**Maintenance bypass cabinet for a three-phase UPS**

**Who needs it**
- Sites that can't lose power while their UPS is serviced, such as data rooms and hospitals.
- It is a narrow floor cabinet beside the UPS, worked by hand.

**What it must do**
- Take the UPS out of circuit and back without interrupting the load. The UPS's input and output are then both isolated.
- Tell the operator when a critical switch may be moved, and tell the UPS where the switches stand.
- Every switch takes a 6 mm padlock at off, and moves with no more than 100 N.
- Switching to IEC 60947-3 category B, 1,000 operations.

**Electrical**
- 400 V, three phases, neutral and earth, 50 Hz, 341 A continuous.
- Indoors, 0 to 40 °C, with no fans to service.
- Upstream 400 A gG fuses limit a fault to 30 kA peak.
- The supply enters through the roof on M10 lugs. The load leaves through the floor as bare conductors of 95 to 240 mm².
- The UPS takes M10 lugs, and an M12 eight-pole plug for 24 V signals.
- IP20. No finger reaches a live part with a door open or a side panel off.

**Place in the row**
- The UPS is 1070 mm deep and 2004 mm high, with M8 threads in its top corners. The cabinet lines up with it.
- At most 350 mm of row width, and 220 kg.
- It rolls into place, then stands level on a floor that is out by 5 mm.
- In the row, only front and rear can be reached. Doors open at least 90°, and a switch can be changed from the front.

**Making and cost**
- 500 cabinets a year, at a middle price.
- We are a switchgear maker and build our own switches. This volume doesn't pay for press dies for large sheets, and assembly is by hand.

## Design

**1. Three switches keep the load fed**

One changeover switch would be smaller, but it breaks one source before it makes the other, so the load drops. I use three switches: Q1 feeds the UPS, Q2 takes its output, and Q3 joins supply to load. With the UPS on its internal bypass, Q3 closes first, then Q2 and Q1 open.

Two lamps show when Q3 and Q2 may be moved. They are driven by a microswitch on each switch and a 24 V relay board. There is no mechanical interlock: lamps, padlocks and the door lock guard the order. A slip can drop a hospital's load, so Q2 and Q3 need solenoid locks that open only with their lamps lit, or by a sealed key if the UPS is dead. Whether the UPS can feed them must still be checked: it gives 0.2 A at 24 V, and the relays and lamps take 0.12 A.

**2. A column of switches turned on their sides**

Each switch case is 140 mm wide across its poles. Three abreast need 420 mm, which fails the 350 mm limit. I stack them at a 406 mm pitch, Q1 above Q3 above Q2, with the 205 mm length of each case across a cabinet 300 mm wide.

Their terminals then face the cabinet's sides. The supply loops join Q1 to Q3 on the right, and the load loops join Q3 to Q2 on the left. Copper links fold back round each mounting plate to the cable lugs behind.

**3. One cable size for 341 A**

Solid copper risers would carry the current, but the UPS leads must flex anyway. So all 20 power cables are 150 mm² flexible with the same M10 lug, at 341/150 = 2.3 A/mm². Links and switch straps are 30 x 5 mm, which is the same section. Each pole has two moving arms of 5 x 12 mm, at 341/120 = 2.8 A/mm². Terminal bars are 30 x 10 mm.

**4. Holding everything still at 30 kA peak**

- Bars stand at 60 mm centres. They repel with 180/0.06 = 3.0 kN/m, or 780 N on a 260 mm bar. Two moulded insulators share it, with 390 N x 34 mm / 1,200 mm³ = 11 MPa at the waist. The bar carriers reach about 230 MPa, so they are S350GD, which yields at 350 MPa. DX51D has no yield strength to count on.
- Cables lie at 28 mm centres and repel with 180/0.028 = 6.4 kN/m. Ties alone won't do, so seven bolted cleats grip the phase cables, with no span over 450 mm from a switch or bar to the last cleat. Beyond it, the UPS leads must be held inside the UPS.
- Links are only 5 mm thick on their weak side. At each switch a laminate support holds the links, and a second sheet holds the lug barrels, both on steel pillars.
- Two lugs on one pad lie 28 mm apart and carry a fault in and out, so they too repel with 6.4 kN/m. About 150 mm of that, or 960 N, bears on the second sheet. The outer links' pads stand 91 mm from the middle, which leaves a strip 9.3 mm wide outside the outermost lug window: 960 N x 32 mm / 8 / 72 mm³ = 53 MPa, where the laminate bears about 120 MPa. With the pads at 98 mm the strip would be 2.3 mm wide, and break.

**5. Contacts that don't depend on the hand**

A handle fixed to the contacts would part them as slowly as the operator moves. Instead the handle swings a tension spring over centre, and a two-link knee then throws the crossbar. The tips open by about 20 mm, and seven steel plates in each pole split the arc.

Each contact spring gives 100 N, which is 100 x 25/51 = 49 N at its tip. A laminated steel core under each pair of arms uses the fault current itself to pull the tips shut. A heel on the handle's yoke meets the crossbar if contacts are welded, so the handle can't show off. The knob's padlock eye, 7.5 mm, clears the housing only at off.

**6. Changing a switch in the row**

Bolts from behind would need the side panels, which the row blocks. So each link carries a pressed M10 stud that points forward. With supply, UPS and load dead, and the front cover, fascia and shields off, a switch comes away after its plug, six nuts and four screws. Plate, links and cables stay.

**7. Air in, fingers out**

Both door skins are 0.8 mm steel with 6 mm square holes at 7 mm pitch, 36/49 = 73% open. Such a skin is limp, so it is bonded to closed aluminium edge strips of 20 x 24 mm. Behind the front door a flat cover shows only switch faces and lamps. The rear cover has 40 slots low and 40 high for natural draught. Clear polycarbonate guards with laminate ends box in the bars and links.

**8. A frame without dies**

Four 25 x 20 x 2 mm tubes, folded rails and a 3 mm deck are welded in a jig. Four casters carry the cabinet, and four M12 feet lift it off them. Two plates join its M8 post caps to the UPS.

**How the pieces are made**

- Frame sheets, plates and carriers: laser cut and folded, each from one blank. The frame's tubes and flats are sawn.
- Door skins and rear cover: turret punched, because each skin has 8,844 holes.
- Switch bases, covers, crossbars and toggles: compression-moulded glass polyester (BMC), which 1,500 switches a year can carry. Most walls have 1° of draft.
- Laminate: routed, with inside corners of at least 2.5 mm radius.
- Bars and terminals: sawn and drilled, then tinned.
- Mechanism links, yoke and spring pins: C45 steel, hardened.
- Bought: casters, feet, locks, latches, lamps, microswitches, lugs, flexible shunts and fasteners.

**Order of assembly**

1. Weld and powder coat the frame. Fit feet and casters.
2. Fit carriers with insulators, then bars and field terminals.
3. Build the switches and their linked plates on the bench. Bolt in the plates, then set the switches on their studs from the front.
4. Push finished leads through the laminate windows, lay them in open cleats, bolt the lugs, then close the cleats.
5. Fit signal wiring. Add guards, covers, doors, roof and side panels, then test.

**Check against the brief**

- Load never interrupted: missed until Q2 and Q3 have their locks. The circuit keeps the load fed only if the order is kept.
- UPS isolated on both sides: missed for the neutral, met for the phases, whose contacts open by about 20 mm where a 6 kV impulse asks for 5.5 mm. The neutral is unswitched and stays connected to the UPS. Its UPS lead needs a bolted link outside the bar guards, under a finger-safe cover of its own, opened last and closed first. Where link and cover fit among the load's cables has still to be worked out.
- Guidance and signals: met, with two lamps and three contacts to the UPS.
- Padlock: met, 7.5 mm eye for a 6 mm shackle.
- Hand force: about 60 N estimated with the present springs; to be tested with the stiffer ones.
- IEC 60947-3, 1,000 operations: to be tested.
- 341 A at 40 °C without fans: to be tested, with about 400 W of loss estimated.
- 30 kA peak: missed until the contact springs are stiffer, then to be tested.
- Field and UPS connections: met. The supply's lugs bolt to M10 threads, a 22 mm bore takes the load's stranded 240 mm² conductor of 18 to 21 mm, and the UPS gets M10 lugs and an eight-pole M12 plug. The load's earth comes bare too, and a stud would ask for a lug, so it has a fifth screw terminal on the earth bar. If a 240 mm² conductor is over 19 mm thick, the 25 mm clamping screws reach the guard's cover, 60 mm from the bar. Eight screws M20 x 20 are packed for it: with the 22 mm bore full they end at 16 + 22 + 20 = 58 mm.
- IP20 and finger safety: to be tested with the standard finger.
- Size: met, 300 x 1070 x 2004 mm, within 350 mm of row width and as deep and high as the UPS.
- Mass: met. The specified mass is 169 kg; a tally of pieces and cable gives about 185 kg, still under 220.
- Rolling and levelling: met, on four casters. Counted on three, as is usual, each bears 193/3 = 64 kg of its 100, outriggers included. The feet reach 9 mm beyond floor contact with the nut full, and the floor is out by 5 mm.
- Doors: met. The strap stops them at 130°; a square-cornered neighbour stops them at about 105°, still past the 90° asked.
- Switch changed from the front: met. Its 205 mm case passes the 234 mm gap between the uprights, and its nuts and screws face forward.
- Cost: not costed. Pieces and hours must be priced for 500 a year before release.

**Weak spots**

- About 120 N holds each tip against 93 N of lift at peak, both estimates. The margin is narrow, and shrinks if the arms share current unevenly. Stiffer contact springs must widen it, at a cost in hand force. They also need a stronger main spring to close them; whether one fits without more stress in its hooks must still be checked.
- The main spring's hooks are highly stressed, at about 70% of the wire's strength. Whether they last 2,000 pulls, two for each operation, has to be worked out first; if not, the spring needs thicker wire and more coils.

- Lug joints on the links need a side panel off, so the cabinet must leave the row. This stays open: the buyer must be asked whether it may, and if not, the joints need a way in from front or rear.
- Alone it tips sideways at about 9° on its feet and 4° on its casters, so it must be bolted to the UPS or the floor. Until then two steel bars of 60 x 10 x 800 mm, 7.5 kg together, are its outriggers. They are packed with it, and are bolted across front and rear to the M8 threads for floor brackets before it leaves its pallet. Their lower edges are 10 mm above the floor on casters, and up to 19 mm on the feet. With its centre of mass at about 950 mm it then balances at 400/950, or 23°. It leans 2° on its casters or 4° on its feet before a bar touches, so it stands on a slope of 18°. Half the weight on one end gives 910 N x 300 mm / 6,000 mm³ = 46 MPa. To roll in beside the UPS the rear bar must come off, and at the end of a row no neighbour holds the free side. So the front bar stays on until the joining plates hold the cabinet to the UPS; with that bar alone it balances sideways at about 220/950, or 13°. Floor brackets need the same threads, so they replace one bar at a time.

The locks on Q2 and Q3, the neutral's link and the stiffer springs are not in the model below. All of them hold up its release. The M20 x 20 screws and the outriggers aren't modelled yet either, and must join the parts list.

design.py (build123d, millimetres) builds the pieces and their assembly, and ends with product, the parts list, where each made piece names the folder of its shop programs. Its other words: bodies: what moves as one, the first standing still; joins: how the copies of a body hold; joints: a tree, each at 0 in the pose drawn; flexible: thin and springy; stops: copies that meet at the end of a range; loops: pins that close a linkage; followers: pushed along until they touch; springs: their two ends; order: each copy with the way it comes from, and how far; show: about six seconds of the product at work; set: formed after fitting; yearly: how many are made in a year; spec: the ratings, loads, sizes and flows of such a product; drives: what moves each axis; tools: tool points with their payload; harnesses: wires and cables with their ends, holds and runs, cut to length. Part 1 of 6:

FILE: design.py
"""UPS maintenance bypass cabinet, 400 V, 341 A, with three moulded-case switches."""

from collections import defaultdict
from functools import cache
from itertools import product as combinations
from math import acos, atan2, copysign, cos, degrees, dist, hypot, radians, sin, sqrt, tan

from build123d import *
from build123d.topology import SkipClean


def polar(length, angle):
    return Vector(length * cos(radians(angle)), length * sin(radians(angle)))


def bearing(way):
    return degrees(atan2(way.Y, way.X))


# ---------------------------------------------------------------- frame
CLEAR = {3: 3.2, 4: 4.5, 5: 5.5, 6: 7, 8: 9, 12: 13}  # holes for screws
CLINCH_HOLE, STANDOFF_HOLE, STUD_D, BOND_STUD_D = 6.4, 4.2, 6, 5  # self-clinching nuts M5, standoffs M3, studs M6 and M5
CUT_R, PLATE_R, TOOTHED_T = 2, 4, 0.6  # corners of cut-outs and of loose plates; toothed washers M5
WIDTH, DEPTH, HEIGHT = 300, 1070, 2004
SIDE_X, FRONT_Y = WIDTH / 2, -DEPTH / 2
BASE_Z, DECK_Z, DECK_T = 30, 72, 3
ANCHOR_X, ANCHOR_Z, ANCHOR_HOLE = 100, 51, 9  # M8 for the floor brackets
POST_W, POST_D, POST_T, POST_R = 20, 25, 2, 3
CAP_T, EYE_THREAD = 10, 8  # M8 for eye bolts, and for the bracket that joins it to the UPS
OPENING_Y = 483  # half the clear length between the posts
POST_L, POST_Y = HEIGHT - CAP_T - DECK_Z, OPENING_Y + POST_D / 2
INNER_X = SIDE_X - POST_W
OPENING_H, RAIL_H, RAIL_T, SILL_Z = 831, 103, 2, 136
SILLS = (SILL_Z, SILL_Z + OPENING_H + RAIL_H)
BAYING_Y, BAYING_ZS = -453, (225, 1820)  # holes for the bolts M6 that join it to the UPS
JOINER, JOINER_T, JOINER_PITCH, JOINER_SLOT = (64, 24), 3, 30, 8  # joins a post cap to the UPS's
JOINER_YS = (20, 55)  # both plates are stowed on the deck, behind the lower side panels
JOINER_BOLTS = [(s * JOINER_PITCH / 2, y) for y in JOINER_YS for s in (-1, 1)]
HEADER_Z, HEADER_TOP, HEADER_T = 1945, 1996, 1.5
UPRIGHT_T, UPRIGHT_LAP, UPRIGHT_EDGE_X, COVER_TAB = 2, 7, 100, (12, 20)  # a socket passes the flange to the outer bars; tabs take the cover's screws
ACCESS_X, ACCESS_H = 117, 180  # the front flanges are cut back at each switch, so that its shields come off and a socket reaches its bolts
ROOF_T, ROOF_L, ROOF_LIP, ROOF_GAP = 1.5, 1016, 15, 0.5
ROOF_SCREWS = [(x, y) for y in (-494, 494) for x in (-90, 90)]
GLAND_Y, GLAND_PLATE, GLAND_OPENING, GLAND_R, GLAND_T = 335, (220, 150), (180, 110), 6, 2
GLAND_SCREWS = [(x, y) for x in (-100, 100) for y in (-65, 65)]
TIE_BAR, TIE_BAR_LIP, TIE_SLOT, TIE_SLOT_R, LANE = 40, 15, (4, 10), 1.5, 28  # a slot on each side of every cable
LANES = 8  # one for each UPS lead
TIE_XS = [(k - LANES / 2) * LANE for k in range(LANES + 1)]
TIE_BAR_YS, TIE_BAR_Z = (-175, 150), 100
RAIL_TIE_X, RAIL_TIE_PITCH = 13, 95  # slots for the signal cable's ties
RAIL_TIE_YS = [(k - 3.5) * RAIL_TIE_PITCH for k in range(8)]

# ---------------------------------------------------------------- casters and feet
CASTER_X, CASTER_Y, CASTER_TRAIL, CASTER_TURN = 76, 488, 14, 35
WHEEL_D, WHEEL_W, AXLE_D = 50, 26, 8
CASTER_PLATE, CASTER_HOLES, CASTER_T, RACE_D, RACE_H = 60, 46, 3, 42, 9
CASTER_R, CASTER_HOLE, KING_PIN_D, KING_PIN_HEAD, CASTER_PLAY, TREAD_R = 6, 6.6, 12, (18, -2), 0.1, 3
FORK_XS, FORK_NOSE, FORK_EYE, FORK_GAP, AXLE_END = (-18, 20), 8, 7, WHEEL_W + 0.4, 1.5
CASTER_STUDS = [(s * CASTER_X + u * CASTER_HOLES / 2, t * CASTER_Y + v * CASTER_HOLES / 2) for s, t, u, v in combinations((-1, 1), repeat=4)]
FOOT_X, FOOT_Y, FOOT_D, FOOT_Z, FOOT_PAD, FOOT_FLATS = 136, 519, 28, 16, 8, 22
FOOT_THREAD, FOOT_PITCH, FOOT_STEM, FOOT_TRAVEL = 12, 1.75, 38, 36  # M12
BRACKET_W, BRACKET_BACK = 24, 25

# ---------------------------------------------------------------- doors
DOOR_W, DOOR_T, DOOR_Y, DOOR_Z, DOOR_TOP = 262, 0.8, -532, 75, 2003  # the skin, between the two edge strips
DOOR_H, DOOR_MID = DOOR_TOP - DOOR_Z, (DOOR_TOP + DOOR_Z) / 2
MESH_Z, MESH_TOP, MESH_W = 93, 1964, 236
MESH_PITCH, MESH_HOLE, MESH_ROWS = 7, 6, 4  # 73% open; the holes are square
MESH_MID = (MESH_Z + MESH_TOP) / 2 - DOOR_MID
MESH_COLUMNS, MESH_LINES = int((MESH_W - MESH_HOLE) / MESH_PITCH) + 1, MESH_ROWS * round((MESH_TOP - MESH_Z) / MESH_PITCH / MESH_ROWS)
LOCK_Z, LOCK_BEZEL, LOCK_D, LOCK_FLATS, LOCK_L, PLUG_D = 1981, 25, 19, 16, 22, 13
LOCK_HOLE = (LOCK_FLATS + 0.2, LOCK_D + 0.2)  # double-D hole for a cam lock
KEY_DEPTH, CAM_THREAD, CLIP_W, CLIP_YS, CLIP_T = 10, (4, 10), 26, (-12, 16), 0.8
CAM_L, CAM_W, CAM_T, CAM_R, CAM_SQUARE, CAM_PLAY = 26, 14, 2, 5, 7, 0.1
CAM_SLOT, CAM_SLOT_X = (42, 16), 11  # lets the unlocked cam through the header
BUFFER_XS, BUFFER_Z, BUFFER_D, BUFFER_L, BUFFER_STEM = (50, 98), 1978, 12, 24, 6
HEADER_Y = DOOR_Y + DOOR_T + BUFFER_L
CAM_DEPTH = HEADER_Y + HEADER_T - DOOR_Y
BADGE, BADGE_R, BADGE_X, BADGE_Z, BADGE_T = (80, 27), 1.5, -82, 1986.5, 0.6
STILE_W, STILE_D, STILE_R = POST_W, 24, 3  # the door's edge strips, with a half-round nose
STILE_T, STILE_FIN, STILE_BLEND, PORT_MOUTH = 1.8, 12, 0.5, 0.55  # an extruded tube with a fin behind the skin
STILE_BACK = STILE_D - STILE_W / 2  # from the nose's axis
HINGE_X, HINGE_Y = STILE_W / 2 - SIDE_X, FRONT_Y + STILE_W / 2  # the door turns about the left nose's axis
HINGE, SKIN_BACK = Vector(HINGE_X, HINGE_Y), DOOR_Y + DOOR_T - HINGE_Y
PIN_PORT, SCREW_PORT, PORT_DEPTH = ((0, 0), 5, 4.2), ((-6, 7), 4, 3.3), 14  # the strips' screw ports: place, thread and core
PIN_D, PIN_L, PIN_SHANK, PIN_PLAY, PIN_LEAD, PIN_SLOT = 8, 5.5, 14, 0.15, 0.5, (1.5, 1.6)  # slotted shoulder screws
PIN_RELIEF = (3.9, 2)
PIN_STEPS = [(PIN_D - PIN_PLAY, PIN_L), PIN_RELIEF, (PIN_PORT[1], PIN_SHANK - PIN_RELIEF[1])]
LEAF_T, LEAF_GAP, THRUST_WASHER = 5, 1.5, (8.4, 16, 1)  # each post has a leaf at its foot and at its head
STIFFENER_T, STIFFENER_BACK, SUNK_HEAD = 4, 10.5, 2.24  # countersinks for ISO 10642
STILE_SCREWS = [(s * (SCREW_PORT[0][0] - HINGE_X), SCREW_PORT[0][1]) for s in (-1, 1)]
STIFFENER_ZS = (DECK_Z + LEAF_T + THRUST_WASHER[2], HEIGHT - LEAF_T - LEAF_GAP)  # their outer faces
STILE_Z, STILE_L = STIFFENER_ZS[0] + STIFFENER_T, STIFFENER_ZS[1] - STIFFENER_ZS[0] - 2 * STIFFENER_T
DOOR_SWING, CHECK_W, CHECK_T, CHECK_PLAY = 130, 16, 2, 0.3  # a slotted check strap stops the door
CHECK_DOOR, CHECK_DECK, CHECK_STUD_L = Vector(-70, -522), Vector(-10, -501), 25  # its studs in the door's bottom and in the deck
CHECK_BUSH, CHECK_RISER, WASHER_M5, WASHER_M6 = (5.3, 8, 3), (5.3, 12, STILE_Z - DECK_Z), (5.3, 15, 1.2), (6.4, 12, 1.6)  # bore, outside, height
CHECK_SHUT, CHECK_OPEN = ((HINGE + (CHECK_DOOR - HINGE).rotate(Axis.Z, -swing) - CHECK_DECK).length for swing in (0, DOOR_SWING))
BOND_X, BOND_Z, BOND_DOOR, RING_T = -22, 1974, (-524, 1840), 1  # bonding stud in the header, and blade on the door's edge strip
BOND_TIE_X, BOND_BOW_X = -52, -112
CATCH_X, CATCH_Z, CATCH_W, CATCH_FOOT, CATCH_RIM, CATCH_T = CASTER_X, 81, 20, 22, 7, 2  # holds the door by its lower stiffener
MAGNET_D, MAGNET_L, MAGNET_THREAD = 10, 20, (4, 7)
CATCH_Y = HINGE_Y + STIFFENER_BACK + MAGNET_L

# ---------------------------------------------------------------- side panels
PANEL_GAP, PANEL_T, PANEL_D = 2, 1, 19
PANEL_W, PANEL_H = 2 * (OPENING_Y - PANEL_GAP), OPENING_H - PANEL_GAP
PANEL_X = INNER_X + PANEL_D
TAB_Y, TAB_W, TAB_L, TAB_DEPTH = 330, 30, 8, 13
TAB_SLOT, TAB_ROOT, RELIEF = (3 * PANEL_T, TAB_W + 2), 10, 2
PANEL_TILT = round(degrees(acos((TAB_DEPTH - PANEL_T) / hypot(TAB_DEPTH, RAIL_T)) - atan2(RAIL_T, TAB_DEPTH)), 1)  # until the tabs bind in their slots
LATCH, LATCH_BODY, LATCH_DROP = 80, 72, 46  # its middle lies LATCH_DROP under the panel's top
LATCH_D, BOLT_W, BOLT_T, BOLT_DEPTH, BOLT_BITE, LATCH_TRAVEL = 16, 30, 3, 9, 5, 8
BOLT_SLOT, BOLT_PLAY, LATCH_HOLE = (6, BOLT_W + 2 * RELIEF), 0.2, (LATCH_BODY + 0.2, LATCH_BODY + 1)
LATCH_WALL, LATCH_RAMP, LATCH_BARB, LATCH_BARB_Y = 2, 10, (0.6, 5, 12), -18
SLIDER_W, SLIDER_YS, FINGER_WELL, FINGER_WELL_YS, LATCH_KEY_Y, LATCH_KEY_RING, KEYWAY = 60, (6, 30), 50, (10, 27), -19, (20, 17), (1.8, 8)

# ---------------------------------------------------------------- inner covers and plates
COVER_Y, COVER_W, COVER_T, COVER_GAP, WINDOW_GAP = -419.5, 242, 1.5, 2, 1
COVER_Z, COVER_TOP = DECK_Z + COVER_GAP, HEADER_Z - COVER_GAP
FLANGE_Y = COVER_Y + COVER_T  # front face of the uprights' flanges
SEAT_Y = FLANGE_Y + UPRIGHT_T  # their back, where plates and carriers sit
COVER_SCREW_X, COVER_SCREW_ZS = 104, (130, 820, 1240, 1890)
VENT, VENT_PITCH, VENT_COUNT, VENT_ZS = (40, 5), (46, 12), (4, 10), (180, 1780)
SWITCH_Z, SWITCH_PITCH = 1030, 406
SWITCH_ZS = {"Q1": SWITCH_Z + SWITCH_PITCH, "Q3": SWITCH_Z, "Q2": SWITCH_Z - SWITCH_PITCH}
LAMP_X, LAMP_ZS, LAMP_D, LAMP_HOLE, LAMP_BEZEL = -77, (1220, 810), 16, 16.2, 20
LAMP_L, LAMP_THREAD, LAMP_TAB, LAMP_TAB_PITCH = 30, 14, (0.5, 2.8, 7), 7  # blade terminals 2.8
SWITCH_Y = -297  # back of the switches
PLATE_T, PLATE_HALF_W, PLATE_HALF_H, PLATE_EAR_X, PLATE_EAR = 2, 94, 90, 120, 28
PLATE_TOP = PLATE_HALF_H + PLATE_T
STUD_X, PLATE_STUD, CARRIER_STUD = 108, 106, 30
BAND_H = 100  # of the plates and arms that span the uprights
CARRIER_H, CARRIER_T, CARRIER_Y, CARRIER_X, CARRIER_ZS = 115, 3, 270, 128, (1380, 680)  # sized for the forces of a fault
SHELF_CARRIER_Y, SHELF_CARRIER_Z, SHELF_XS, SHELF_Y, SHELF_RISE = 333, 320, (-100, 60), 150, 56  # the cable carrier's rear face and height, and its shelf for a cleat
STAY_Z, STAY_YS, STAY_H, STAY_LEG, STAY_ROW = 340, (-340, -28), 50, 26, 14  # the stay of the coiled UPS leads, with the rear faces of its two bars
STAY_SCREW = 16  # in front of a bar's face
BOARD_Z, BOARD_DEPTH, BOARD, BOARD_T, STANDOFF_L = 1720, 56, (130, 70), 1.6, 8
BOARD_SCREWS = [(x, y) for x in (-60, 60) for y in (-30, 30)]
LOOM_SOCKET, SOCKET_PEGS, SOCKET_PEG_D = (-44, -30.3), 10.7, 3  # pegs of the Micro-Fit socket
FRONT_STUDS = [z + s * PLATE_STUD for z in SWITCH_ZS.values() for s in (-1, 1)] + [z + s * CARRIER_STUD for z in (STAY_Z, BOARD_Z) for s in (-1, 1)]
REAR_STUDS = [z + s * CARRIER_STUD for z in (*CARRIER_ZS, SHELF_CARRIER_Z, BOARD_Z) for s in (-1, 1)]

# ---------------------------------------------------------------- signal wiring and bonding
LOOM_X, LANCE_L, LANCE_W, LANCE_H = 110, 22, 4, 4  # bridges lanced out of the uprights for cable ties
LOOM_PAST_X, TIE_MOUNT, TIE_TUNNEL = 122, (8, 16), (6, 1.6)  # beside a switch the loom is tied to a stick-on mount
LOOM_PAST_ZS = (SWITCH_ZS["Q1"], SWITCH_ZS["Q3"])
SWITCH_TIE, BOARD_TIE, LOOM_TIES = 145, 90, (1305, 895)  # so far above each switch and the terminals, and the heights between
LOOM_ZS = sorted([*(z + SWITCH_TIE for z in SWITCH_ZS.values()), *LOOM_TIES], reverse=True)
REAR_LANCE_ZS = [BOARD_Z + BOARD_TIE]
FRONT_LANCE_ZS = [*REAR_LANCE_ZS, *LOOM_ZS]
LEAD_TIE_X, LEAD_TIE_BAR = -30, 6  # where the auxiliary switch's leads are tied to the switch plate
TONGUE, TONGUE_W, LEG_TIE = Vector(-45, 120), 26, (-20, 20)  # where the signal cable is tied to board plate and rail plate
GROMMET_BORE, GROMMET_HOLE, GROMMET_LIP = 16, 19, (22, 2)  # the auxiliary switch's plug passes
DIN_W, DIN_H, DIN_T, DIN_TROUGH, DIN_SLOT, DIN_PITCH, DIN_L = 35, 7.5, 1, 27, (15, 5.3), 25, 100  # top-hat rail EN 60715
DIN_SCREWS = [(s * 1.5 * DIN_PITCH, 0) for s in (-1, 1)]
BLOCK_W, BLOCK_L, BLOCK_H, BLOCK_ENTRY, END_CLAMP = 5.2, 48, 40, 20, (9.5, 44, 28)  # terminals for 2.5 mm2
ENTRY_Y, STRIPPED = DIN_H + BLOCK_ENTRY - BOARD_DEPTH - SEAT_Y, 70  # the cables' jackets end so far from the rail
SIGNALS = ("+24V", "0V", "BYPASS", "COMMON", "Q1_ON", "Q2_ON", "Q3_OFF")  # terminals 1 to 7, to the UPS
LOOM_PINS = [("Q1_CLOSED", "Q1.2"), ("Q2_CLOSED", "Q2.2"), ("Q2_OPEN", "Q2.3"), ("Q3_CLOSED", "Q3.2"), ("Q3_OPEN", "Q3.3"), ("Q3_LAMP", "Q3_LAMP.1"),
             ("VCC", "Q1.1"), ("VCC", "Q2.1"), ("VCC", "Q3.1"), ("0V", "Q3_LAMP.2"), ("0V", "Q2_LAMP.2"), ("Q2_LAMP", "Q2_LAMP.1")]  # each pin's net, and its wire's far end
PANEL_BOND_X, PANEL_BOND_Y = 12, 40  # stud in the rail under each panel
EARTH_TAB, EARTH_TAB_L, EARTH_TAB_RISE, EARTH_TAB_AT = (6.3, 0.8), 30, 4, (110, 125)  # blade 6.3, so that the panel can be unplugged
TAB_EYE, TAB_EYE_Y, TAB_PILOT = 3.1, 10, 2.3  # on the doors the blade is screwed on
TAB_HOLE = (BOND_DOOR[0] - HINGE_Y, STILE_Z + STILE_L / 2 - BOND_DOOR[1] + TAB_EYE_Y)
MAIN_BOND_ZS = (900, 1018)  # its bolt in the earth bar, and its stud in the upright behind
MAIN_BOND_WIRE, BOND_WIRE, SIGNAL_WIRE = "25 mm2 flex green-yellow", "4 mm2 flex green-yellow", "0.5 mm2"
CORE_COLOURS = ("red", "blue", "white", "brown", "green", "yellow", "grey")
PLUG_BOOT, PLUG_GRIP, PLUG_RING, PLUG_NOSE, PLUG_WELL = (10, 10), (14, 22), (15, 8), (12, 9), (8.2, 8)  # M12, A-coded, IEC 61076-2-101
PLUG_PIN, PLUG_PIN_CIRCLE = (0.8, 6), 5.5
LOOM_D, BOND_D, AUX_PLUG_X, LAMP_SLACK, PANEL_SLACK = 7, 4.6, -68, 145, 190
CONTROL_AMPS, COIL_AMPS = 0.2, 0.025

# ---------------------------------------------------------------- bars, links and lugs
BAR_W, BAR_T, STRAP_T = 30, 10, 5
BAR_HOLE, BAR_END, BAR_NEXT = 11, 15, 30  # bar end 30, for M10
BAR_PITCH = 60
BAR_XS = [(k - 1.5) * BAR_PITCH for k in range(4)]  # L1, L2, L3 and N
TERMINAL_L, EARTH_Y, EARTH_ZS, LOAD_EARTH_Z, EARTH_STUD = 260, 395, (240, 1615), 440, (10, 30)
INSULATOR_H, INSULATOR_D, INSULATOR_WAIST, INSULATOR_Z = 40, 30, 24, 30
INSULATOR_SEATS = [(x, z) for x in BAR_XS for z in (-INSULATOR_Z, INSULATOR_Z)]
INSERT_D, INSERT_L, INSERT_THREAD, INSERT_DRILL, INSERT_GROOVE = 14, 16, 11, (6.8, 13.2), (11, 3)  # knurled, M8
INSERT_LAND, INSERT_CHAMFER = (INSERT_D, (INSERT_L - INSERT_GROOVE[1]) / 2), 1
BAR_Y, EARTH_X = CARRIER_Y + INSULATOR_H, CARRIER_X - CARRIER_T - BAR_T
FIELD_HOLES = (TERMINAL_L / 2 - BAR_END, TERMINAL_L / 2 - BAR_END - BAR_NEXT)
TERMINAL_BAR = (-TERMINAL_L / 2, TERMINAL_L / 2, [s * z for s in (-1, 1) for z in FIELD_HOLES], (-INSULATOR_Z, INSULATOR_Z))  # ends, lug holes, fixing holes
NEUTRAL_BAR = (CARRIER_ZS[1] - TERMINAL_L / 2, CARRIER_ZS[0] + TERMINAL_L / 2, [CARRIER_ZS[1] - FIELD_HOLES[0], *(z + dz for z in CARRIER_ZS for dz in FIELD_HOLES)],
               [z + dz for z in CARRIER_ZS for dz in (-INSULATOR_Z, INSULATOR_Z)])
EARTH_STUD_ZS = (EARTH_ZS[1] - BAR_END,)  # for the supply's earth; like the load's terminal, it is clear of the guards
EARTH_BAR = (*EARTH_ZS, [EARTH_ZS[0] + BAR_END, EARTH_ZS[0] + BAR_END + BAR_NEXT, LOAD_EARTH_Z - BAR_NEXT / 2, LOAD_EARTH_Z + BAR_NEXT / 2], [*CARRIER_ZS, SHELF_CARRIER_Z, MAIN_BOND_ZS[0]], EARTH_STUD_ZS)  # and stud holes
BAR_SLEEVE_ZS, BAR_SLEEVE_T, BAR_SLEEVE_GRIP = (825, 1235), 0.6, 0.1  # on the neutral, between the two guards
LUG_T, LUG_L, LUG_OD, LUG_BORE, LUG_HOLE = 6, 70, 23, 17, 10.5  # lug M10 for 150 mm2
LUG_TIP, LUG_TIP_R, LUG_PALM, LUG_NECK = 14, 8, 17, 32  # from the hole to the tip, to the palm's end and to the barrel
LUG_CAP_L, LUG_CAP_T, SLEEVE_T, SLEEVE_LAP, SLEEVE_GRIP = 92, 1, 1, 6, 0.5
LUG_TIE_X, LUG_TIE_W, LUG_TIE_T, LUG_TIE_HEAD = 45, 4.8, 1.2, (8, 6, 7)  # round the barrel
WASHER_T, SMALL_WASHER_T = 2.5, 2  # conical washers DIN 6796 M10 and M8, pressed flat
TUNNEL, TUNNEL_BORE, TUNNEL_LEAD, TUNNEL_Z, TUNNEL_BOLT = (BAR_W, 64, 50), 22, 1, 27, 10  # screw terminal for a load cable of 95 to 240 mm2
TUNNEL_SCREW = (20, 25)  # it fills the bore, and keeps 12 of thread on the thinnest cable
TUNNEL_HOLES = [(0, s * BAR_NEXT / 2) for s in (-1, 1)]
NUT_PLATE, NUT_PLATE_THREAD = (25, 54, 10), 10  # on the hidden face of each supply bar
GUARD_T, GUARD_R, GUARD_PLAY = 2, 4, 0.5  # clear sheet, bent hot
BAR_GUARD_H, TERMINAL_COVER_W, TERMINAL_COVER_X, GUARD_RELIEF = 380, 118, -5.5, 20  # the covers are set aside for the earth bar
LAMINATE_T, LAMINATE_R, LAMINATE_PLAY = 5, 2.5, 0.2  # routed glass-polyester sheet
END_Z, END_TAB, END_TAB_L, END_EAR_Y = 177.5, 30, 5.5, 85  # lids and floors of the bar guards, whose tabs and ears sit in its slots
LUG_WAY, FIELD_CABLE_HOLE, NEUTRAL_SLOT = (32, 25), 30, 11.6  # what is left open beside cable or bar stops a finger
SUPPLY_LIP, SUPPLY_LIP_GAP = 34, 1.5  # the supply covers' lips shut the lid's slots behind the cables
PILLAR_L, PILLAR_AF, PILLAR_THREAD, PILLAR_Z = 110, 10, (5, 15), 38
PILLARS = [(x, z) for x in (-BAR_PITCH, BAR_PITCH) for z in (-PILLAR_Z, PILLAR_Z)]
LINK_GUARD_X, LINK_GUARD_DROP, LINK_GUARD_ZS, TRAY_RIM = 127, 87, (-130, 28), 74
RETURN_X, RETURN_Z = 117, 32  # the legs' front edges are turned in to the terminal shields
LINK_GUARD_SCREWS = [(x, 16) for x in (-60, 60)]
LINK_LEG_X, LINK_STEP_Z, LINK_HOLE_Z, LINK_END, JOGGLE = 106, -20, -65, 14, 35
LINK_STUD = (10, 25)  # pressed into each link, behind the strap: the switch is nutted on, and comes off, from the front
LINK_PADS = {"Outer link": 91, "Middle link": 63, "Inner link": 28}  # each phase has its own cable lane; the brace keeps 9.3 outside its last window
SUPPORT, SUPPORT_L, SUPPORT_PLAY = (220, 178), 40, 0.4  # steadies the pads against the cables and the forces of a fault
BRACE_L, PILLAR_STUD = 75, 12  # the brace holds the lugs' barrels, and shuts the link guards from behind
SUPPORT_PILLARS = [(x, y) for x in (-40, 40) for y in (-80, 80)]
AMPS, CABLE_MM2, CABLE_D, COIL_R, CABLE_STRAIGHT = 341, 150, 18.4, 156, 10
CLEAT, CLEAT_WAYS, CLEAT_BORE, CLEAT_BOLT = (200, 16, 20), 6, 18, 90  # one half; 30 kA peak pushes neighbouring cables apart with 6.4 kN a metre, which is 8 MPa in its teeth
CLEAT_LANES = [(k - (CLEAT_WAYS - 1) / 2) * LANE for k in range(CLEAT_WAYS)]
CLEAT_X, SHELF_CLEAT_X, STAY_CLEAT_X, STAY_CLEAT_RISE, STAY_WINDOW = -28, -20, 21, 130, (200, 80)
LADDER_Y, LADDER_W, LADDER_T, LADDER_STEP = 5, 20, 5, 33  # two upright flats behind the switches; their rear face
LADDER_ZS = (-SWITCH_PITCH / 2, 0, SWITCH_PITCH / 2, SWITCH_PITCH / 2 + LADDER_STEP)  # three cleats in front, the last behind
INPUT_CLEAT_Y, INPUT_CLEAT_Z = 190, 1060
LOAD_PASSES = [(-114, 600), (-94, 568), (-74, 536)]  # x and z where the load cables pass beside the UPS leads

# ---------------------------------------------------------------- switch: x along it, y across its poles, z from its back
FASCIA_X, FASCIA, FASCIA_Z, NOSE, NOSE_Z, FASCIA_T = 18, 124, 124, (66, 118), 136, 2.5
FASCIA_R, FASCIA_EDGE, NOSE_EDGE, LABEL, LABEL_Y, LABEL_DEPTH = 4, 1.5, 3, (58, 12), 32, 0.25
FASCIA_LIP, SKIRT_T, SKIRT_WEB, SKIRT_X = (4, 2), 2.2, 1.8, -9.5  # the lip lies behind the front cover and closes its window
KNOB_Y, KNOB_T, KNOB_NECK_X, KNOB_HEAD, KNOB_Z = 12, 14, 28, (6, 31), 170
KNOB_R, KNOB_HEAD_Z, KNOB_WAIST_Z = 2, 150, 140
PADLOCK, PADLOCK_HOLE, PADLOCK_MOUTH = Vector(13.5, 138), 7.5, 9.5  # at off this eye stands beside the nose, whose wall then stops a shackle of 5 to 7
KNOB_SLOT = (-26, KNOB_NECK_X + 0.5), (KNOB_Y - KNOB_T / 2 - 0.7, KNOB_Y + KNOB_T / 2 + 0.7)
CASE_L, CASE_W, PARTING, EAR_Z, SHOULDER_Z, CASE_WALL, DRAFT, ROOT = 205, 140, 46, 58, 118, 4, 1, 0.7
POLE_PITCH = 45
POLES = (-POLE_PITCH, 0, POLE_PITCH)
CHAMBER_X, CHAMBER_WS, BAY_W, BED_Z = 67, (38, 43, 38), 32, 16
TERMINAL_X, STRAP_X, STRAP_SCREW_X, CONTACT_X = 85, 36, 60, 43
MOUNT_X, SHIELD_SCREW_X, SHIELD_X, SHIELD_T = 80, 94, 115, 2
MOUNTS = [(x, y) for x in (-MOUNT_X, MOUNT_X) for y in (-POLE_PITCH / 2, POLE_PITCH / 2)]
STRAP_SCREWS = [(s * STRAP_SCREW_X, y) for s in (-1, 1) for y in POLES]
SHIELD_SCREWS = [(x, y) for x in (-SHIELD_SCREW_X, SHIELD_SCREW_X) for y in (-POLE_PITCH / 2, POLE_PITCH / 2)]
CASE_R, CHAMBER_ROOT, STRAP_RIB, CHUTE_RIB, SEAT_PLAY = 3, 1.5, 5, 5, 0.2
CHUTE_WEB, STRAP_PLAY, SHUT_OFF = 3.5, 0.6, 3  # edges at which core and cavity shut lean by SHUT_OFF degrees
CORING_XS, CORING_W, SCREW_BOSS, OPEN_BAY_X, OPEN_BAY_W = (58, 66), 128, 10, 70, 33  # the bays are open behind the straps, where the links lie
MOUNT_HOLE, HEAD_WELL, SLIGHT_DRAFT = 6.5, (9.5, 5.5), 0.6  # the earthed mounting screws are sunk under the shields
LIP_X, LIP_T, LIP_H, LIP_GAP = 69, 2.1, 8, 18  # the base's walls lap into the cover's; the gap is at the crossbar's collars
CASE_LUG, CASE_LUG_T, BASE_LUG_Z = 12, 5, 29
CASE_SCREWS = [(x, y) for x in (-28, 28) for y in (-75, 75)]
PILOT_D, PILOT_L = 3.7, 13  # for screws 4.2 that cut their thread
ARC_VENT, ARC_VENT_Z, ARC_VENT_PITCH, HANDLE_WINDOW = (5, 17), 70.5, 7.5, 77
ARC_VENT_YS = [(k - 1.5) * ARC_VENT_PITCH for k in range(4)]
SHIELD_Z, SHIELD_FIN, SHIELD_START = 2, 2.5, CHAMBER_X + CASE_WALL - 0.5
SHIELD_W, SHIELD_END, SHIELD_SIDE_X, SHIELD_GAP = 174, 116, 106.5, 1.3  # it fills the room between the switch plate's legs
JET_FIN_XS, JET_FIN_Y, JET_FIN_TOP = (74.5, 112), 29, 84  # keep the three poles' exhausts apart
HOOK_XS, HOOK_Y, HOOK, BARB, BARB_INSET = (-30, 60), 56, (6, 1.5), (0.55, 2.5), 0.2  # the fascia's snap hooks
HOOK_SLOT, HOOK_SLOT_Y, BARB_Z = (6.4, 2.3), 54.9, SHOULDER_Z - CASE_WALL - SEAT_PLAY
STRAP_TOP = BED_Z + STRAP_T
TIP, TIP_T = 10, 2.5
ARM_Z, ARM_H, ARM_T, ARM_TAIL, ARM_NOSE = STRAP_TOP + 2 * TIP_T, 12, 5, -22, 50
ARM_YS = (-4.25, 4.25)  # two arms share a pole's current: 30 kA peak lifts each tip with 93 N
CORE_XS, CORE_W, CORE_ZS, CORE_SLOT = (6, 30), 35, (3, 37.5), (22, 19)  # a laminated U under the arms: the same current then pulls each tip down with 70 N
CORE_CHAMFER, CORE_SEAT = 3.5, (25, 31)
ARM_PIVOT, ARM_PIN_D, ARM_BORE, ARM_KNURL = Vector(-8, 30.5), 4, 4.1, (4.1, 2.5)
ARM_PLAY = (0.36, 1.8)  # over its tail and its nose, in the crossbar's slot
ARM_LIFT, ARM_WIPE = 2, 2  # degrees that it can turn on its pin; the wipe is 1.8 at the tips
SHUNT_W, SHUNT_X, SHUNT_TOP, SHUNT_END, SHUNT_RS = 8, -55, 62, 8, (10.5, 16)  # radii of its foot and its crest
SHUNT_PACKS, PACK_T, PACK_PITCH = 10, 0.75, 0.85  # 60 mm2 in 150 foils of 0.05, drawn fifteen to a pack
SHUNT_T = (SHUNT_PACKS - 1) * PACK_PITCH + PACK_T
ARM_TOP = ARM_Z + ARM_H
SHAFT, SHAFT_D, SHAFT_YS = Vector(-6, PARTING), 14, (-67, 84)  # its upper end leaves the case
SHAFT_COLLAR, COLLAR_PLAY = 24, 0.3  # collars cover the bearings between the poles
HOLDER_W, HOLDER_FOOT, HOLDER_TOP, HOLDER_BACK, TAIL_X, TAIL_RISE, TAIL_W = 20, 24, 53.5, -20, -24, 6, 3.5
CONTACT_SPRING_X, CONTACT_SPRING = 17, (6.5, 1.3, 10.5)  # outside, wire, fitted length; 49 N at each arm's tip
CONTACT_COILS, CONTACT_FREE = 3.5, 12.2
CHUTE_X, CHUTE_L, CHUTE_W, CHUTE_TOP, CHEEK_T = 38, 28, 30.6, 80, 1.5
ARC_ZS, ARC_T, ARC_TAB, ARC_THROAT = [29 + 7 * k for k in range(7)], 1.5, 8, 17.5
CHUTE_MID, CHUTE_RIB_X = CHUTE_X + CHUTE_L / 2, 58  # the cover's rib stands clear of the toggle's hood
CHUTE_NOTCH, TAB_PLAY, TAB_HEAD = (4, 3), 0.1, (10, 1)  # the tabs are staked outside the cheeks
BARRIER_W, BARRIER_WAIST, BARRIER_SLOT_TOP = 36, 27, 66  # the fibre hood over each chute
ARC_END, ARC_TAB_X, ARC_TAB_Y = CHUTE_L / 2 - 1, (ARC_TAB - TAB_PLAY) / 2, CHUTE_W / 2 + CHEEK_T + 1.3
ARC_HALF = [(3, ARC_THROAT / 2), (-ARC_END, ARC_THROAT / 2), (-ARC_END, CHUTE_W / 2), (-ARC_TAB_X - 4, CHUTE_W / 2), (-ARC_TAB_X, CHUTE_W / 2 - 1), (-ARC_TAB_X, ARC_TAB_Y),
            (ARC_TAB_X, ARC_TAB_Y), (ARC_TAB_X, CHUTE_W / 2 - 1), (ARC_TAB_X + 4, CHUTE_W / 2), (ARC_END, CHUTE_W / 2)]  # relieved beside the tab
ARC_PLATE = [(8, 0), *((x, -y) for x, y in ARC_HALF), *reversed(ARC_HALF)]
AUX, AUX_BUTTON, AUX_PLUNGER, AUX_TRAVEL = (16, 10.3, 28), 4, 2, 1.7  # it switches at 1.2 and bottoms at 2.2
AUX_CAM_R, AUX_CAM_W, AUX_DWELL, AUX_RAMP_END = 24, 8, 14, 24  # it reports "closed" until the crossbar has turned 17 degrees and the tips are 12 apart
AUX_BACK, AUX_MARGIN, AUX_PILOT = 74, 3, (2.3, 7)  # its pad on the outside of the cover, with blind holes
AUX_HOLE_D, AUX_HOLE_PITCH = 3.1, (10.3, 22.2)  # the two fixing holes of a V3 switch
AUX_HOLES = [(AUX[0] / 2 - s * AUX_HOLE_PITCH[0] / 2, AUX[2] / 2 + s * AUX_HOLE_PITCH[1] / 2) for s in (1, -1)]
AUX_X, AUX_Y, AUX_Z = SHAFT.X - AUX_BUTTON, AUX_BACK + AUX[1] / 2, SHAFT.Y + AUX_CAM_R + AUX_PLUNGER
AUX_SCREWS = [(AUX_X + along, AUX_Z + up) for up, along in AUX_HOLES]
AUX_LEAD = (7, 100)  # where its leads pass the switch plate

# Over-centre mechanism, drawn closed; its pins and journals run in MoS2 grease; points are (x, z)
LINK_T, LINK_W, LINK_PIN_D, KNEE_D, RIVET_D, SPIGOT_D, ANCHOR_D = 2, 10, 5, 7, 6, 4, 7
LOWER_Y, UPPER_Y, SIDE_PLATE_Y, YOKE_Y = 10.3, 12.5, 14.8, 17.1  # inner faces
HANDLE, THROW, HOOD_R = Vector(11, 76), 32, 52
SNAPS_ON, SNAPS_OFF, HEEL_LANDS = 8, 22, 29  # of the handle; dead centre is at 19, and even dry pins (friction 0.3) let the knee go at 28
UPPER_L, LOWER_L, KNEE_LEAN, KNEE_SWING, KNEE_BEND = 35, 24, 17, 29, 3  # the crossbar turns 26 degrees, and the tips part by 21
PIVOT = HANDLE + Vector(-1, 24)
KNEE = PIVOT + polar(UPPER_L, -90 + KNEE_LEAN)
CRANK = KNEE + polar(LOWER_L, -90 + KNEE_LEAN + KNEE_BEND)
ANCHOR = HANDLE + polar(39.2, 77)
MAIN_D, MAIN_WIRE, MAIN_COILS, MAIN_STRETCH = 22, 4.4, 6.5, 4.4  # set by its force: 470 N at rest, 790 N as it snaps, 60 N at the knob
GROOVE_R, GROOVE_DEPTH = 2.5, 0.4  # seats of its loops, in the middle of knee pin and anchor pin
HOOK_REACH = MAIN_WIRE / 2 - GROOVE_DEPTH
MAIN_SPRING = (MAIN_D, MAIN_WIRE, (ANCHOR - KNEE).length + (KNEE_D + ANCHOR_D) / 2 + 2 * HOOK_REACH)  # outside, wire, fitted length with its hooks
BRIDGE_Z, BRIDGE_XS, YOKE_EARS, YOKE_EAR_Z, YOKE_R, HEEL_R = 124, (4, 26), (-3, 34), 100, 3, 3
KNOB_SCREW, KNOB_PILOT, KNOB_HOLE = (22, 10), (3, 16), 3.8
HOOD_W, HOOD_T, HOOD_GAP, HOOD_XS, HOOD_RIMS = 2 * KNOB_Y + KNOB_T, 2.5, 0.5, (-27, 53), (109.5, 104.5)  # its ends, and their heights
HEEL = HANDLE + (SHAFT + Vector(-12, TAIL_RISE + HEEL_R) - HANDLE).rotate(Axis.Z, -HEEL_LANDS)  # it meets a crossbar whose tips are welded
FORK_W, FORK_WAY = 6.2, 240  # the yoke's open seats on the pivot rivets; the main spring holds it down in them
SPACERS = (Vector(YOKE_EARS[1] + SPIGOT_D / 2, YOKE_EAR_Z),  # stops the yoke at on
           HANDLE + (Vector(YOKE_EARS[0] - SPIGOT_D / 2, YOKE_EAR_Z) - HANDLE).rotate(Axis.Z, THROW))  # and at off
TRUNNION_XS, TRUNNION_D, TRUNNION_END = (-30, 17), 5, 23.7
HOLDER = [(HOLDER_BACK, PARTING), (HOLDER_BACK + 1, HOLDER_FOOT), (ARM_PIVOT.X + 7, HOLDER_FOOT), (CRANK.X + 4, ARM_TOP - 5), (CRANK.X + 6.5, ARM_TOP - 1), (CRANK.X + 7, PARTING),
          (CRANK.X + 4, HOLDER_TOP - 3), (CRANK.X - 3, HOLDER_TOP), (HOLDER_BACK + 2, HOLDER_TOP)]
HOLDER_CORE_XS, HOLDER_CORE_W, HOOK_POCKET, SHAFT_CONE = (-13, 9), 8, (18, 7, 3), 0.4
ARM_BOSS, ARM_RAMP, ARM_HORN = 4, 12, (10, 5)
PLATE_MARGIN, PLATE_WAIST, SHAFT_SLOT = 6, ((30, 58), (30, 80)), (10, 15)
YOKE_NECK_Z, YOKE_EAR_TOP, YOKE_EAR_FEET, YOKE_FOOT = 117, 104, (86, 95), ((-18, -3), (-7, -5), (0, -9), (6, -6))  # the foot lies about the handle's pivot
TIGHT = 0.03  # interference of pressed pins
RUNNING, PIN_CHAMFER, COLLAR_D, RIVET_SINK = 0.08, 0.2, 9, 0.6  # the pivot rivets are spun flush into countersinks
TRUNNION_COLLAR = CHAMBER_WS[1] / 2 - 0.2 - SIDE_PLATE_Y - LINK_T

# Turned pins: where each starts, then the diameter and length of its steps
PIVOT_RIVET = (-LINK_T, (SPIGOT_D, LINK_T), (RIVET_D - RUNNING, LINK_T + 0.4), (COLLAR_D, 0.8))
TRUNNION = (-LINK_T, (SPIGOT_D + TIGHT, LINK_T), (COLLAR_D, TRUNNION_COLLAR), (TRUNNION_D, TRUNNION_END - SIDE_PLATE_Y - LINK_T - TRUNNION_COLLAR))
E_CLIP, E_CLIP_MOUTH = (4, 9, 0.7), 3.2  # DIN 6799: groove, outside, thickness
SPACER_END, CRANK_END, CRANK_GROOVE = (SPIGOT_D + TIGHT, 5), (LINK_PIN_D - RUNNING, 1), (E_CLIP[0], E_CLIP[2] + 0.05)
E_CLIP_Y = LOWER_Y + LINK_T + 0.1
KNEE_END, KNEE_JOURNAL = (LINK_PIN_D + TIGHT, SIDE_PLATE_Y + LINK_T - UPPER_Y), (RIVET_D - RUNNING, UPPER_Y - LOWER_Y + 0.1)
SPACER = (-SIDE_PLATE_Y - SPACER_END[1], SPACER_END, (RIVET_D, 2 * SIDE_PLATE_Y), SPACER_END)
KNEE_PIN = (-SIDE_PLATE_Y - LINK_T, KNEE_END, KNEE_JOURNAL, (KNEE_D, 2 * LOWER_Y - 0.2), KNEE_JOURNAL, KNEE_END)
ANCHOR_PIN = (-YOKE_Y - LINK_T - 0.4, (ANCHOR_D + TIGHT, 2 * (YOKE_Y + LINK_T + 0.4)))
CRANK_PIN = (-E_CLIP_Y - CRANK_GROOVE[1] - CRANK_END[1], CRANK_END, CRANK_GROOVE, (CRANK_END[0], 2 * E_CLIP_Y), CRANK_GROOVE, CRANK_END)

ON_END = (Align.CENTER, Align.CENTER, Align.MIN)
HANGING = (Align.CENTER, Align.CENTER, Align.MAX)
THROUGH = 2500


# ================================================================ features
def strip(points, t, plane, r=None):
    """Section of folded sheet: points run along one face, the metal lies to their left, r is the inside radius."""
    r, face = r or t, [Vector(p) for p in points]
    ways = [(b - a).normalized() for a, b in zip(face, face[1:])]
    lefts = [Vector(-w.Y, w.X) for w in (ways[0], *ways, ways[-1])]
    back = [p + (m + n) * (t / (1 + m.dot(n))) for p, m, n in zip(face, lefts, lefts[1:])]
    with BuildSketch(plane) as section:
        Polygon(*face, *reversed(back), align=None)
        for k in range(1, len(face) - 1):
            outer, inner = (face[k], back[k]) if ways[k - 1].cross(ways[k]).Z > 0 else (back[k], face[k])
            fillet(section.vertices().sort_by_distance(inner)[0], r)
            fillet(section.vertices().sort_by_distance(outer)[0], r + t)
    return section.sketch


def holes(plane, spots, d, reach=THROUGH):
    """Round holes that go reach to both sides of the plane."""
    with BuildSketch(plane) as pattern:
        with Locations(*spots):
            Circle(d / 2)
    extrude(pattern.sketch, reach, both=True, mode=Mode.SUBTRACT)


def windows(plane, spots, w, h, r=0, reach=THROUGH):
    """Rectangular openings that go reach to both sides of the plane."""
    with BuildSketch(plane) as pattern:
        with Locations(*spots):
            RectangleRounded(w, h, r) if r else Rectangle(w, h)
    extrude(pattern.sketch, reach, both=True, mode=Mode.SUBTRACT)


def tie_slots(plane, x, y, reach=THROUGH):
    """Two slots along the plane's x, for a cable tie round the web between them."""
    windows(plane, [(x, v) for v in about(y, LEAD_TIE_BAR + TIE_SLOT[0])], *reversed(TIE_SLOT), r=TIE_SLOT_R, reach=reach)


def block(xs, ys, zs, mode=Mode.ADD, r=0, draft=0, root=0):
    """A block over the given spans; with draft it narrows from zs[0] to zs[1], where root rounds its edges."""
    plane = Plane((sum(xs) / 2, sum(ys) / 2, zs[0]), (1, 0, 0), (0, 0, zs[1] - zs[0]))
    w, h = abs(xs[1] - xs[0]), abs(ys[1] - ys[0])
    with BuildSketch(plane) as outline:
        RectangleRounded(w, h, r) if r else Rectangle(w, h)
    solid = extrude(outline.sketch, abs(zs[1] - zs[0]), taper=draft, mode=Mode.PRIVATE if root else mode)
    if root:
        add(solid.solid().fillet(root, solid.faces().sort_by(Axis(plane.origin, plane.z_dir))[-1].edges()), mode=mode)


def cones(spots, d, zs, mode=Mode.ADD, draft=DRAFT):
    """Bosses or cored holes that narrow from zs[0] to zs[1]."""
    high = abs(zs[1] - zs[0])
    with Locations(*[Plane((x, y, zs[0]), (1, 0, 0), (0, 0, zs[1] - zs[0])) for x, y in spots]):
        Cone(d / 2, d / 2 - high * tan(radians(draft)), high, align=ON_END, mode=mode)


def about(middle, size):
    return middle - size / 2, middle + size / 2


def face_at(builder, z):
    """The largest flat face at that height."""
    return builder.faces().filter_by(Plane.XY).filter_by_position(Axis.Z, *about(z, TIGHT)).sort_by(SortBy.AREA)[-1]


def is_sharp(corner, edges):
    first, second = (edge % end for edge in edges for end in (0, 1) if (edge @ end - corner.center()).length < TIGHT)
    return first.cross(second).length > 0.1


def stepped(z, *steps):
    """Half section of a turned piece that starts at z; each step is a diameter and a length."""
    points = [(0, z)]
    for d, length in steps:
        points += [(d / 2, z), (d / 2, z + length)]
        z += length
    with BuildSketch(Plane.XZ) as half:
        Polygon(*points, (0, z), align=None)
    return half.sketch

def pan(w, h, depth, t):
    """Sheet with its face at z = 0 and four flanges folded toward -z, relieved at the corners."""
    relief = 2.5 * t
    for plane, across, along in ((Plane.XZ, w, h), (Plane.YZ, h, w)):
        section = strip([(across / 2, -depth), (across / 2, 0), (-across / 2, 0), (-across / 2, -depth)], t, plane)
        extrude(section, along / 2 - relief, both=True)


def lances(plane, spots, t):
    """Bridges along the plane's x, pressed up on ramps of 45 degrees out of the sheet that lies under the plane."""
    half, crest, mitre = LANCE_L / 2, LANCE_L / 2 - LANCE_H, t / 2 * tan(radians(45 / 2))
    ramp = [Vector(crest - mitre, LANCE_H - t), Vector(half - mitre, -t), Vector(half + mitre, -t), Vector(half + mitre, 0), Vector(crest + mitre, LANCE_H)]
    windows(plane, spots, LANCE_L + 2 * mitre, LANCE_W, reach=t)
    with BuildSketch(*[Plane(plane.location * Pos(spot) * Plane.XZ.location) for spot in spots]) as section:
        Polygon(*ramp, *((-p.X, p.Y) for p in reversed(ramp)), align=None)
    extrude(section.sketch, LANCE_W / 2, both=True)


# ================================================================ frame
@cache
def make_deck():
    drop = BASE_Z - DECK_Z
    with BuildPart() as deck:
        extrude(strip([(-FRONT_Y, drop), (-FRONT_Y, 0), (FRONT_Y, 0), (FRONT_Y, drop)], DECK_T, Plane.YZ), SIDE_X - RAIL_T, both=True)
        holes(Plane.XZ, [(x, ANCHOR_Z - DECK_Z) for x in (-ANCHOR_X, ANCHOR_X)], ANCHOR_HOLE)
        holes(Plane.XY, CASTER_STUDS, STUD_D)
        holes(Plane.XY, JOINER_BOLTS, CLEAR[EYE_THREAD])
        holes(Plane.XY, [CHECK_DECK, -CHECK_DECK], BOND_STUD_D)
        holes(Plane.XY, [(x, GLAND_Y + y) for x, y in GLAND_SCREWS], CLINCH_HOLE)
        windows(Plane.XY, [(0, GLAND_Y)], *GLAND_OPENING, r=GLAND_R)
    return deck.part


def rail_channel(high):
    extrude(strip([(-POST_W, 0), (0, 0), (0, high), (-POST_W, high)], RAIL_T, Plane.XZ), OPENING_Y, both=True)


def lintel():
    """The flange over a panel, with the slot for its latch's bolt."""
    windows(Plane.XY, [(PANEL_X - SIDE_X - BOLT_DEPTH + BOLT_PLAY - BOLT_SLOT[0] / 2, 0)], *BOLT_SLOT, reach=RAIL_T)


def sill(z):
    """The flange that a panel stands on: slots for its tabs, and a hole for its bonding stud."""
    windows(Plane.XY.offset(z), [(PANEL_X - SIDE_X - TAB_DEPTH - PANEL_T / 2, y) for y in (-TAB_Y, TAB_Y)], *TAB_SLOT, reach=RAIL_T)
    holes(Plane.XY.offset(z), [(-PANEL_BOND_X, PANEL_BOND_Y)], BOND_STUD_D, RAIL_T)


@cache
def make_bottom_rail():
    high = SILL_Z - BASE_Z
    with BuildPart() as rail:
        rail_channel(high)
        for s in (-1, 1):  # the web runs on under the posts
            block((-RAIL_T, 0), (s * OPENING_Y, s * DEPTH / 2), (0, DECK_Z - BASE_Z))
            windows(Plane.YZ, [(s * (OPENING_Y + RAIL_T / 2), 0)], RAIL_T, 5 * RAIL_T)
        sill(high)
    return rail.part


@cache
def make_side_rail():
    with BuildPart() as rail:
        rail_channel(RAIL_H)
        sill(RAIL_H)
        lintel()
    return rail.part


@cache
def make_top_rail():
    with BuildPart() as rail:
        rail_channel(RAIL_H)
        lintel()
        windows(Plane.XY, [(-RAIL_TIE_X, y) for y in RAIL_TIE_YS], *TIE_SLOT, r=TIE_SLOT_R, reach=RAIL_T)
    return rail.part


@cache
def make_post():
    with BuildPart() as post:
        with BuildSketch():
            RectangleRounded(POST_W, POST_D, POST_R)
            RectangleRounded(POST_W - 2 * POST_T, POST_D - 2 * POST_T, POST_R - POST_T, mode=Mode.SUBTRACT)
        extrude(amount=POST_L)
    return post.part


@cache
def make_post_cap():
    with BuildPart() as cap:
        with BuildSketch():
            RectangleRounded(POST_W, POST_D, POST_R)
        extrude(amount=CAP_T)
        Hole(EYE_THREAD / 2)
    return cap.part


@cache
def make_header():
    """Joins the posts behind the door's top; its lower flange roofs the recess."""
    high = HEADER_TOP - HEADER_Z
    with BuildPart() as header:
        extrude(strip([(-OPENING_Y - HEADER_Y, high), (0, high), (0, 0), (SEAT_Y - HEADER_Y, 0)], HEADER_T, Plane.YZ), INNER_X, both=True)
        windows(Plane.XZ, [(CAM_SLOT_X, LOCK_Z - HEADER_Z)], *CAM_SLOT, r=CUT_R)
        holes(Plane.XZ, [(x, BUFFER_Z - HEADER_Z) for x in BUFFER_XS], BUFFER_STEM)
        holes(Plane.XZ, [(BOND_X, BOND_Z - HEADER_Z)], BOND_STUD_D)
        tie_slots(Plane.XZ, BOND_TIE_X, BOND_Z - HEADER_Z)
        holes(Plane.XY.offset(high), [(x, y - HEADER_Y) for x, y in ROOF_SCREWS[:2]], CLINCH_HOLE, HEADER_T)
    return header.part


def upright_angle(stud_zs, lance_zs, access_zs=()):
    """Lines the door recess; its flange carries the inner cover in front and the plates behind."""
    with BuildPart() as upright:
        section = strip([(0, -OPENING_Y - UPRIGHT_LAP - SEAT_Y), (0, 0), (UPRIGHT_EDGE_X - INNER_X, 0)], UPRIGHT_T, Plane.XY)
        extrude(section, HEADER_Z - DECK_Z, dir=(0, 0, 1))
        for z in COVER_SCREW_ZS:
            block((UPRIGHT_EDGE_X - COVER_TAB[0] - INNER_X, UPRIGHT_EDGE_X - INNER_X), (-UPRIGHT_T, 0), about(z - DECK_Z, COVER_TAB[1]))
        holes(Plane.XZ, [(STUD_X - INNER_X, z - DECK_Z) for z in stud_zs], STUD_D)
        holes(Plane.XZ, [(COVER_SCREW_X - INNER_X, z - DECK_Z) for z in COVER_SCREW_ZS], CLINCH_HOLE)
        holes(Plane.YZ, [(BAYING_Y - SEAT_Y, z - DECK_Z) for z in BAYING_ZS], CLEAR[6])
        for z in access_zs:
            windows(Plane.XZ, [(-INNER_X, z - DECK_Z)], 2 * ACCESS_X, ACCESS_H)
        lances(Plane.ZX, [(z - DECK_Z, LOOM_X - INNER_X) for z in lance_zs], UPRIGHT_T)
    return upright.part


@cache
def make_right_upright():
    return upright_angle(FRONT_STUDS, FRONT_LANCE_ZS, SWITCH_ZS.values())


@cache
def make_left_upright():
    with BuildPart() as upright:
        mirror(make_right_upright(), Plane.YZ)
    return upright.part


@cache
def make_rear_right_upright():
    """Right as seen from behind."""
    return upright_angle([*REAR_STUDS, MAIN_BOND_ZS[1]], REAR_LANCE_ZS)


@cache
def make_rear_left_upright():
    with BuildPart() as upright:
        mirror(make_rear_right_upright(), Plane.YZ)
    return upright.part


def cross_channel():
    half = TIE_BAR / 2
    extrude(strip([(half, -TIE_BAR_LIP), (half, 0), (-half, 0), (-half, -TIE_BAR_LIP)], RAIL_T, Plane.YZ), SIDE_X - RAIL_T, both=True)


@cache
def make_tie_bar():
    with BuildPart() as bar:
        cross_channel()
        windows(Plane.XY, [(x, 0) for x in TIE_XS], *TIE_SLOT, r=TIE_SLOT_R)
    return bar.part


@cache
def make_cleat_bar():
    with BuildPart() as bar:
        cross_channel()
        holes(Plane.XY, [(x, 0) for x in about(CLEAT_X, 2 * CLEAT_BOLT)], CLEAR[6])
    return bar.part


@cache
def make_ladder_flat():
    with BuildPart() as flat:
        block(about(0, LADDER_W), (LADDER_ZS[0] - LADDER_W / 2, LADDER_ZS[-1] + LADDER_W / 2), (0, LADDER_T))
        holes(Plane.XY, [(0, z) for z in LADDER_ZS], CLEAR[6])
    return flat.part


@cache
def make_corner_bracket():
    with BuildPart() as bracket:
        section = strip([(FRONT_Y + DECK_T + FOOT_Y, 0), (BRACKET_BACK, 0), (BRACKET_BACK, DECK_Z - DECK_T - BASE_Z)], DECK_T, Plane.YZ)
        extrude(section, BRACKET_W / 2, both=True)
        holes(Plane.XY, [(0, 0)], CLEAR[FOOT_THREAD])
    return bracket.part


@cache
def make_roof():
    half = INNER_X - ROOF_GAP
    with BuildPart() as roof:
        extrude(strip([(half, -ROOF_LIP), (half, 0), (-half, 0), (-half, -ROOF_LIP)], ROOF_T, Plane.XZ), OPENING_Y - 2 * ROOF_GAP, both=True)
        block(about(0, 2 * half - 5 * ROOF_T), about(0, ROOF_L), (-ROOF_T, 0))
        windows(Plane.XY, [(0, GLAND_Y)], *GLAND_OPENING, r=GLAND_R)
        holes(Plane.XY, [(x, GLAND_Y + y) for x, y in GLAND_SCREWS], CLINCH_HOLE)
        holes(Plane.XY, ROOF_SCREWS, CLEAR[5] + ROOF_GAP)
    return roof.part
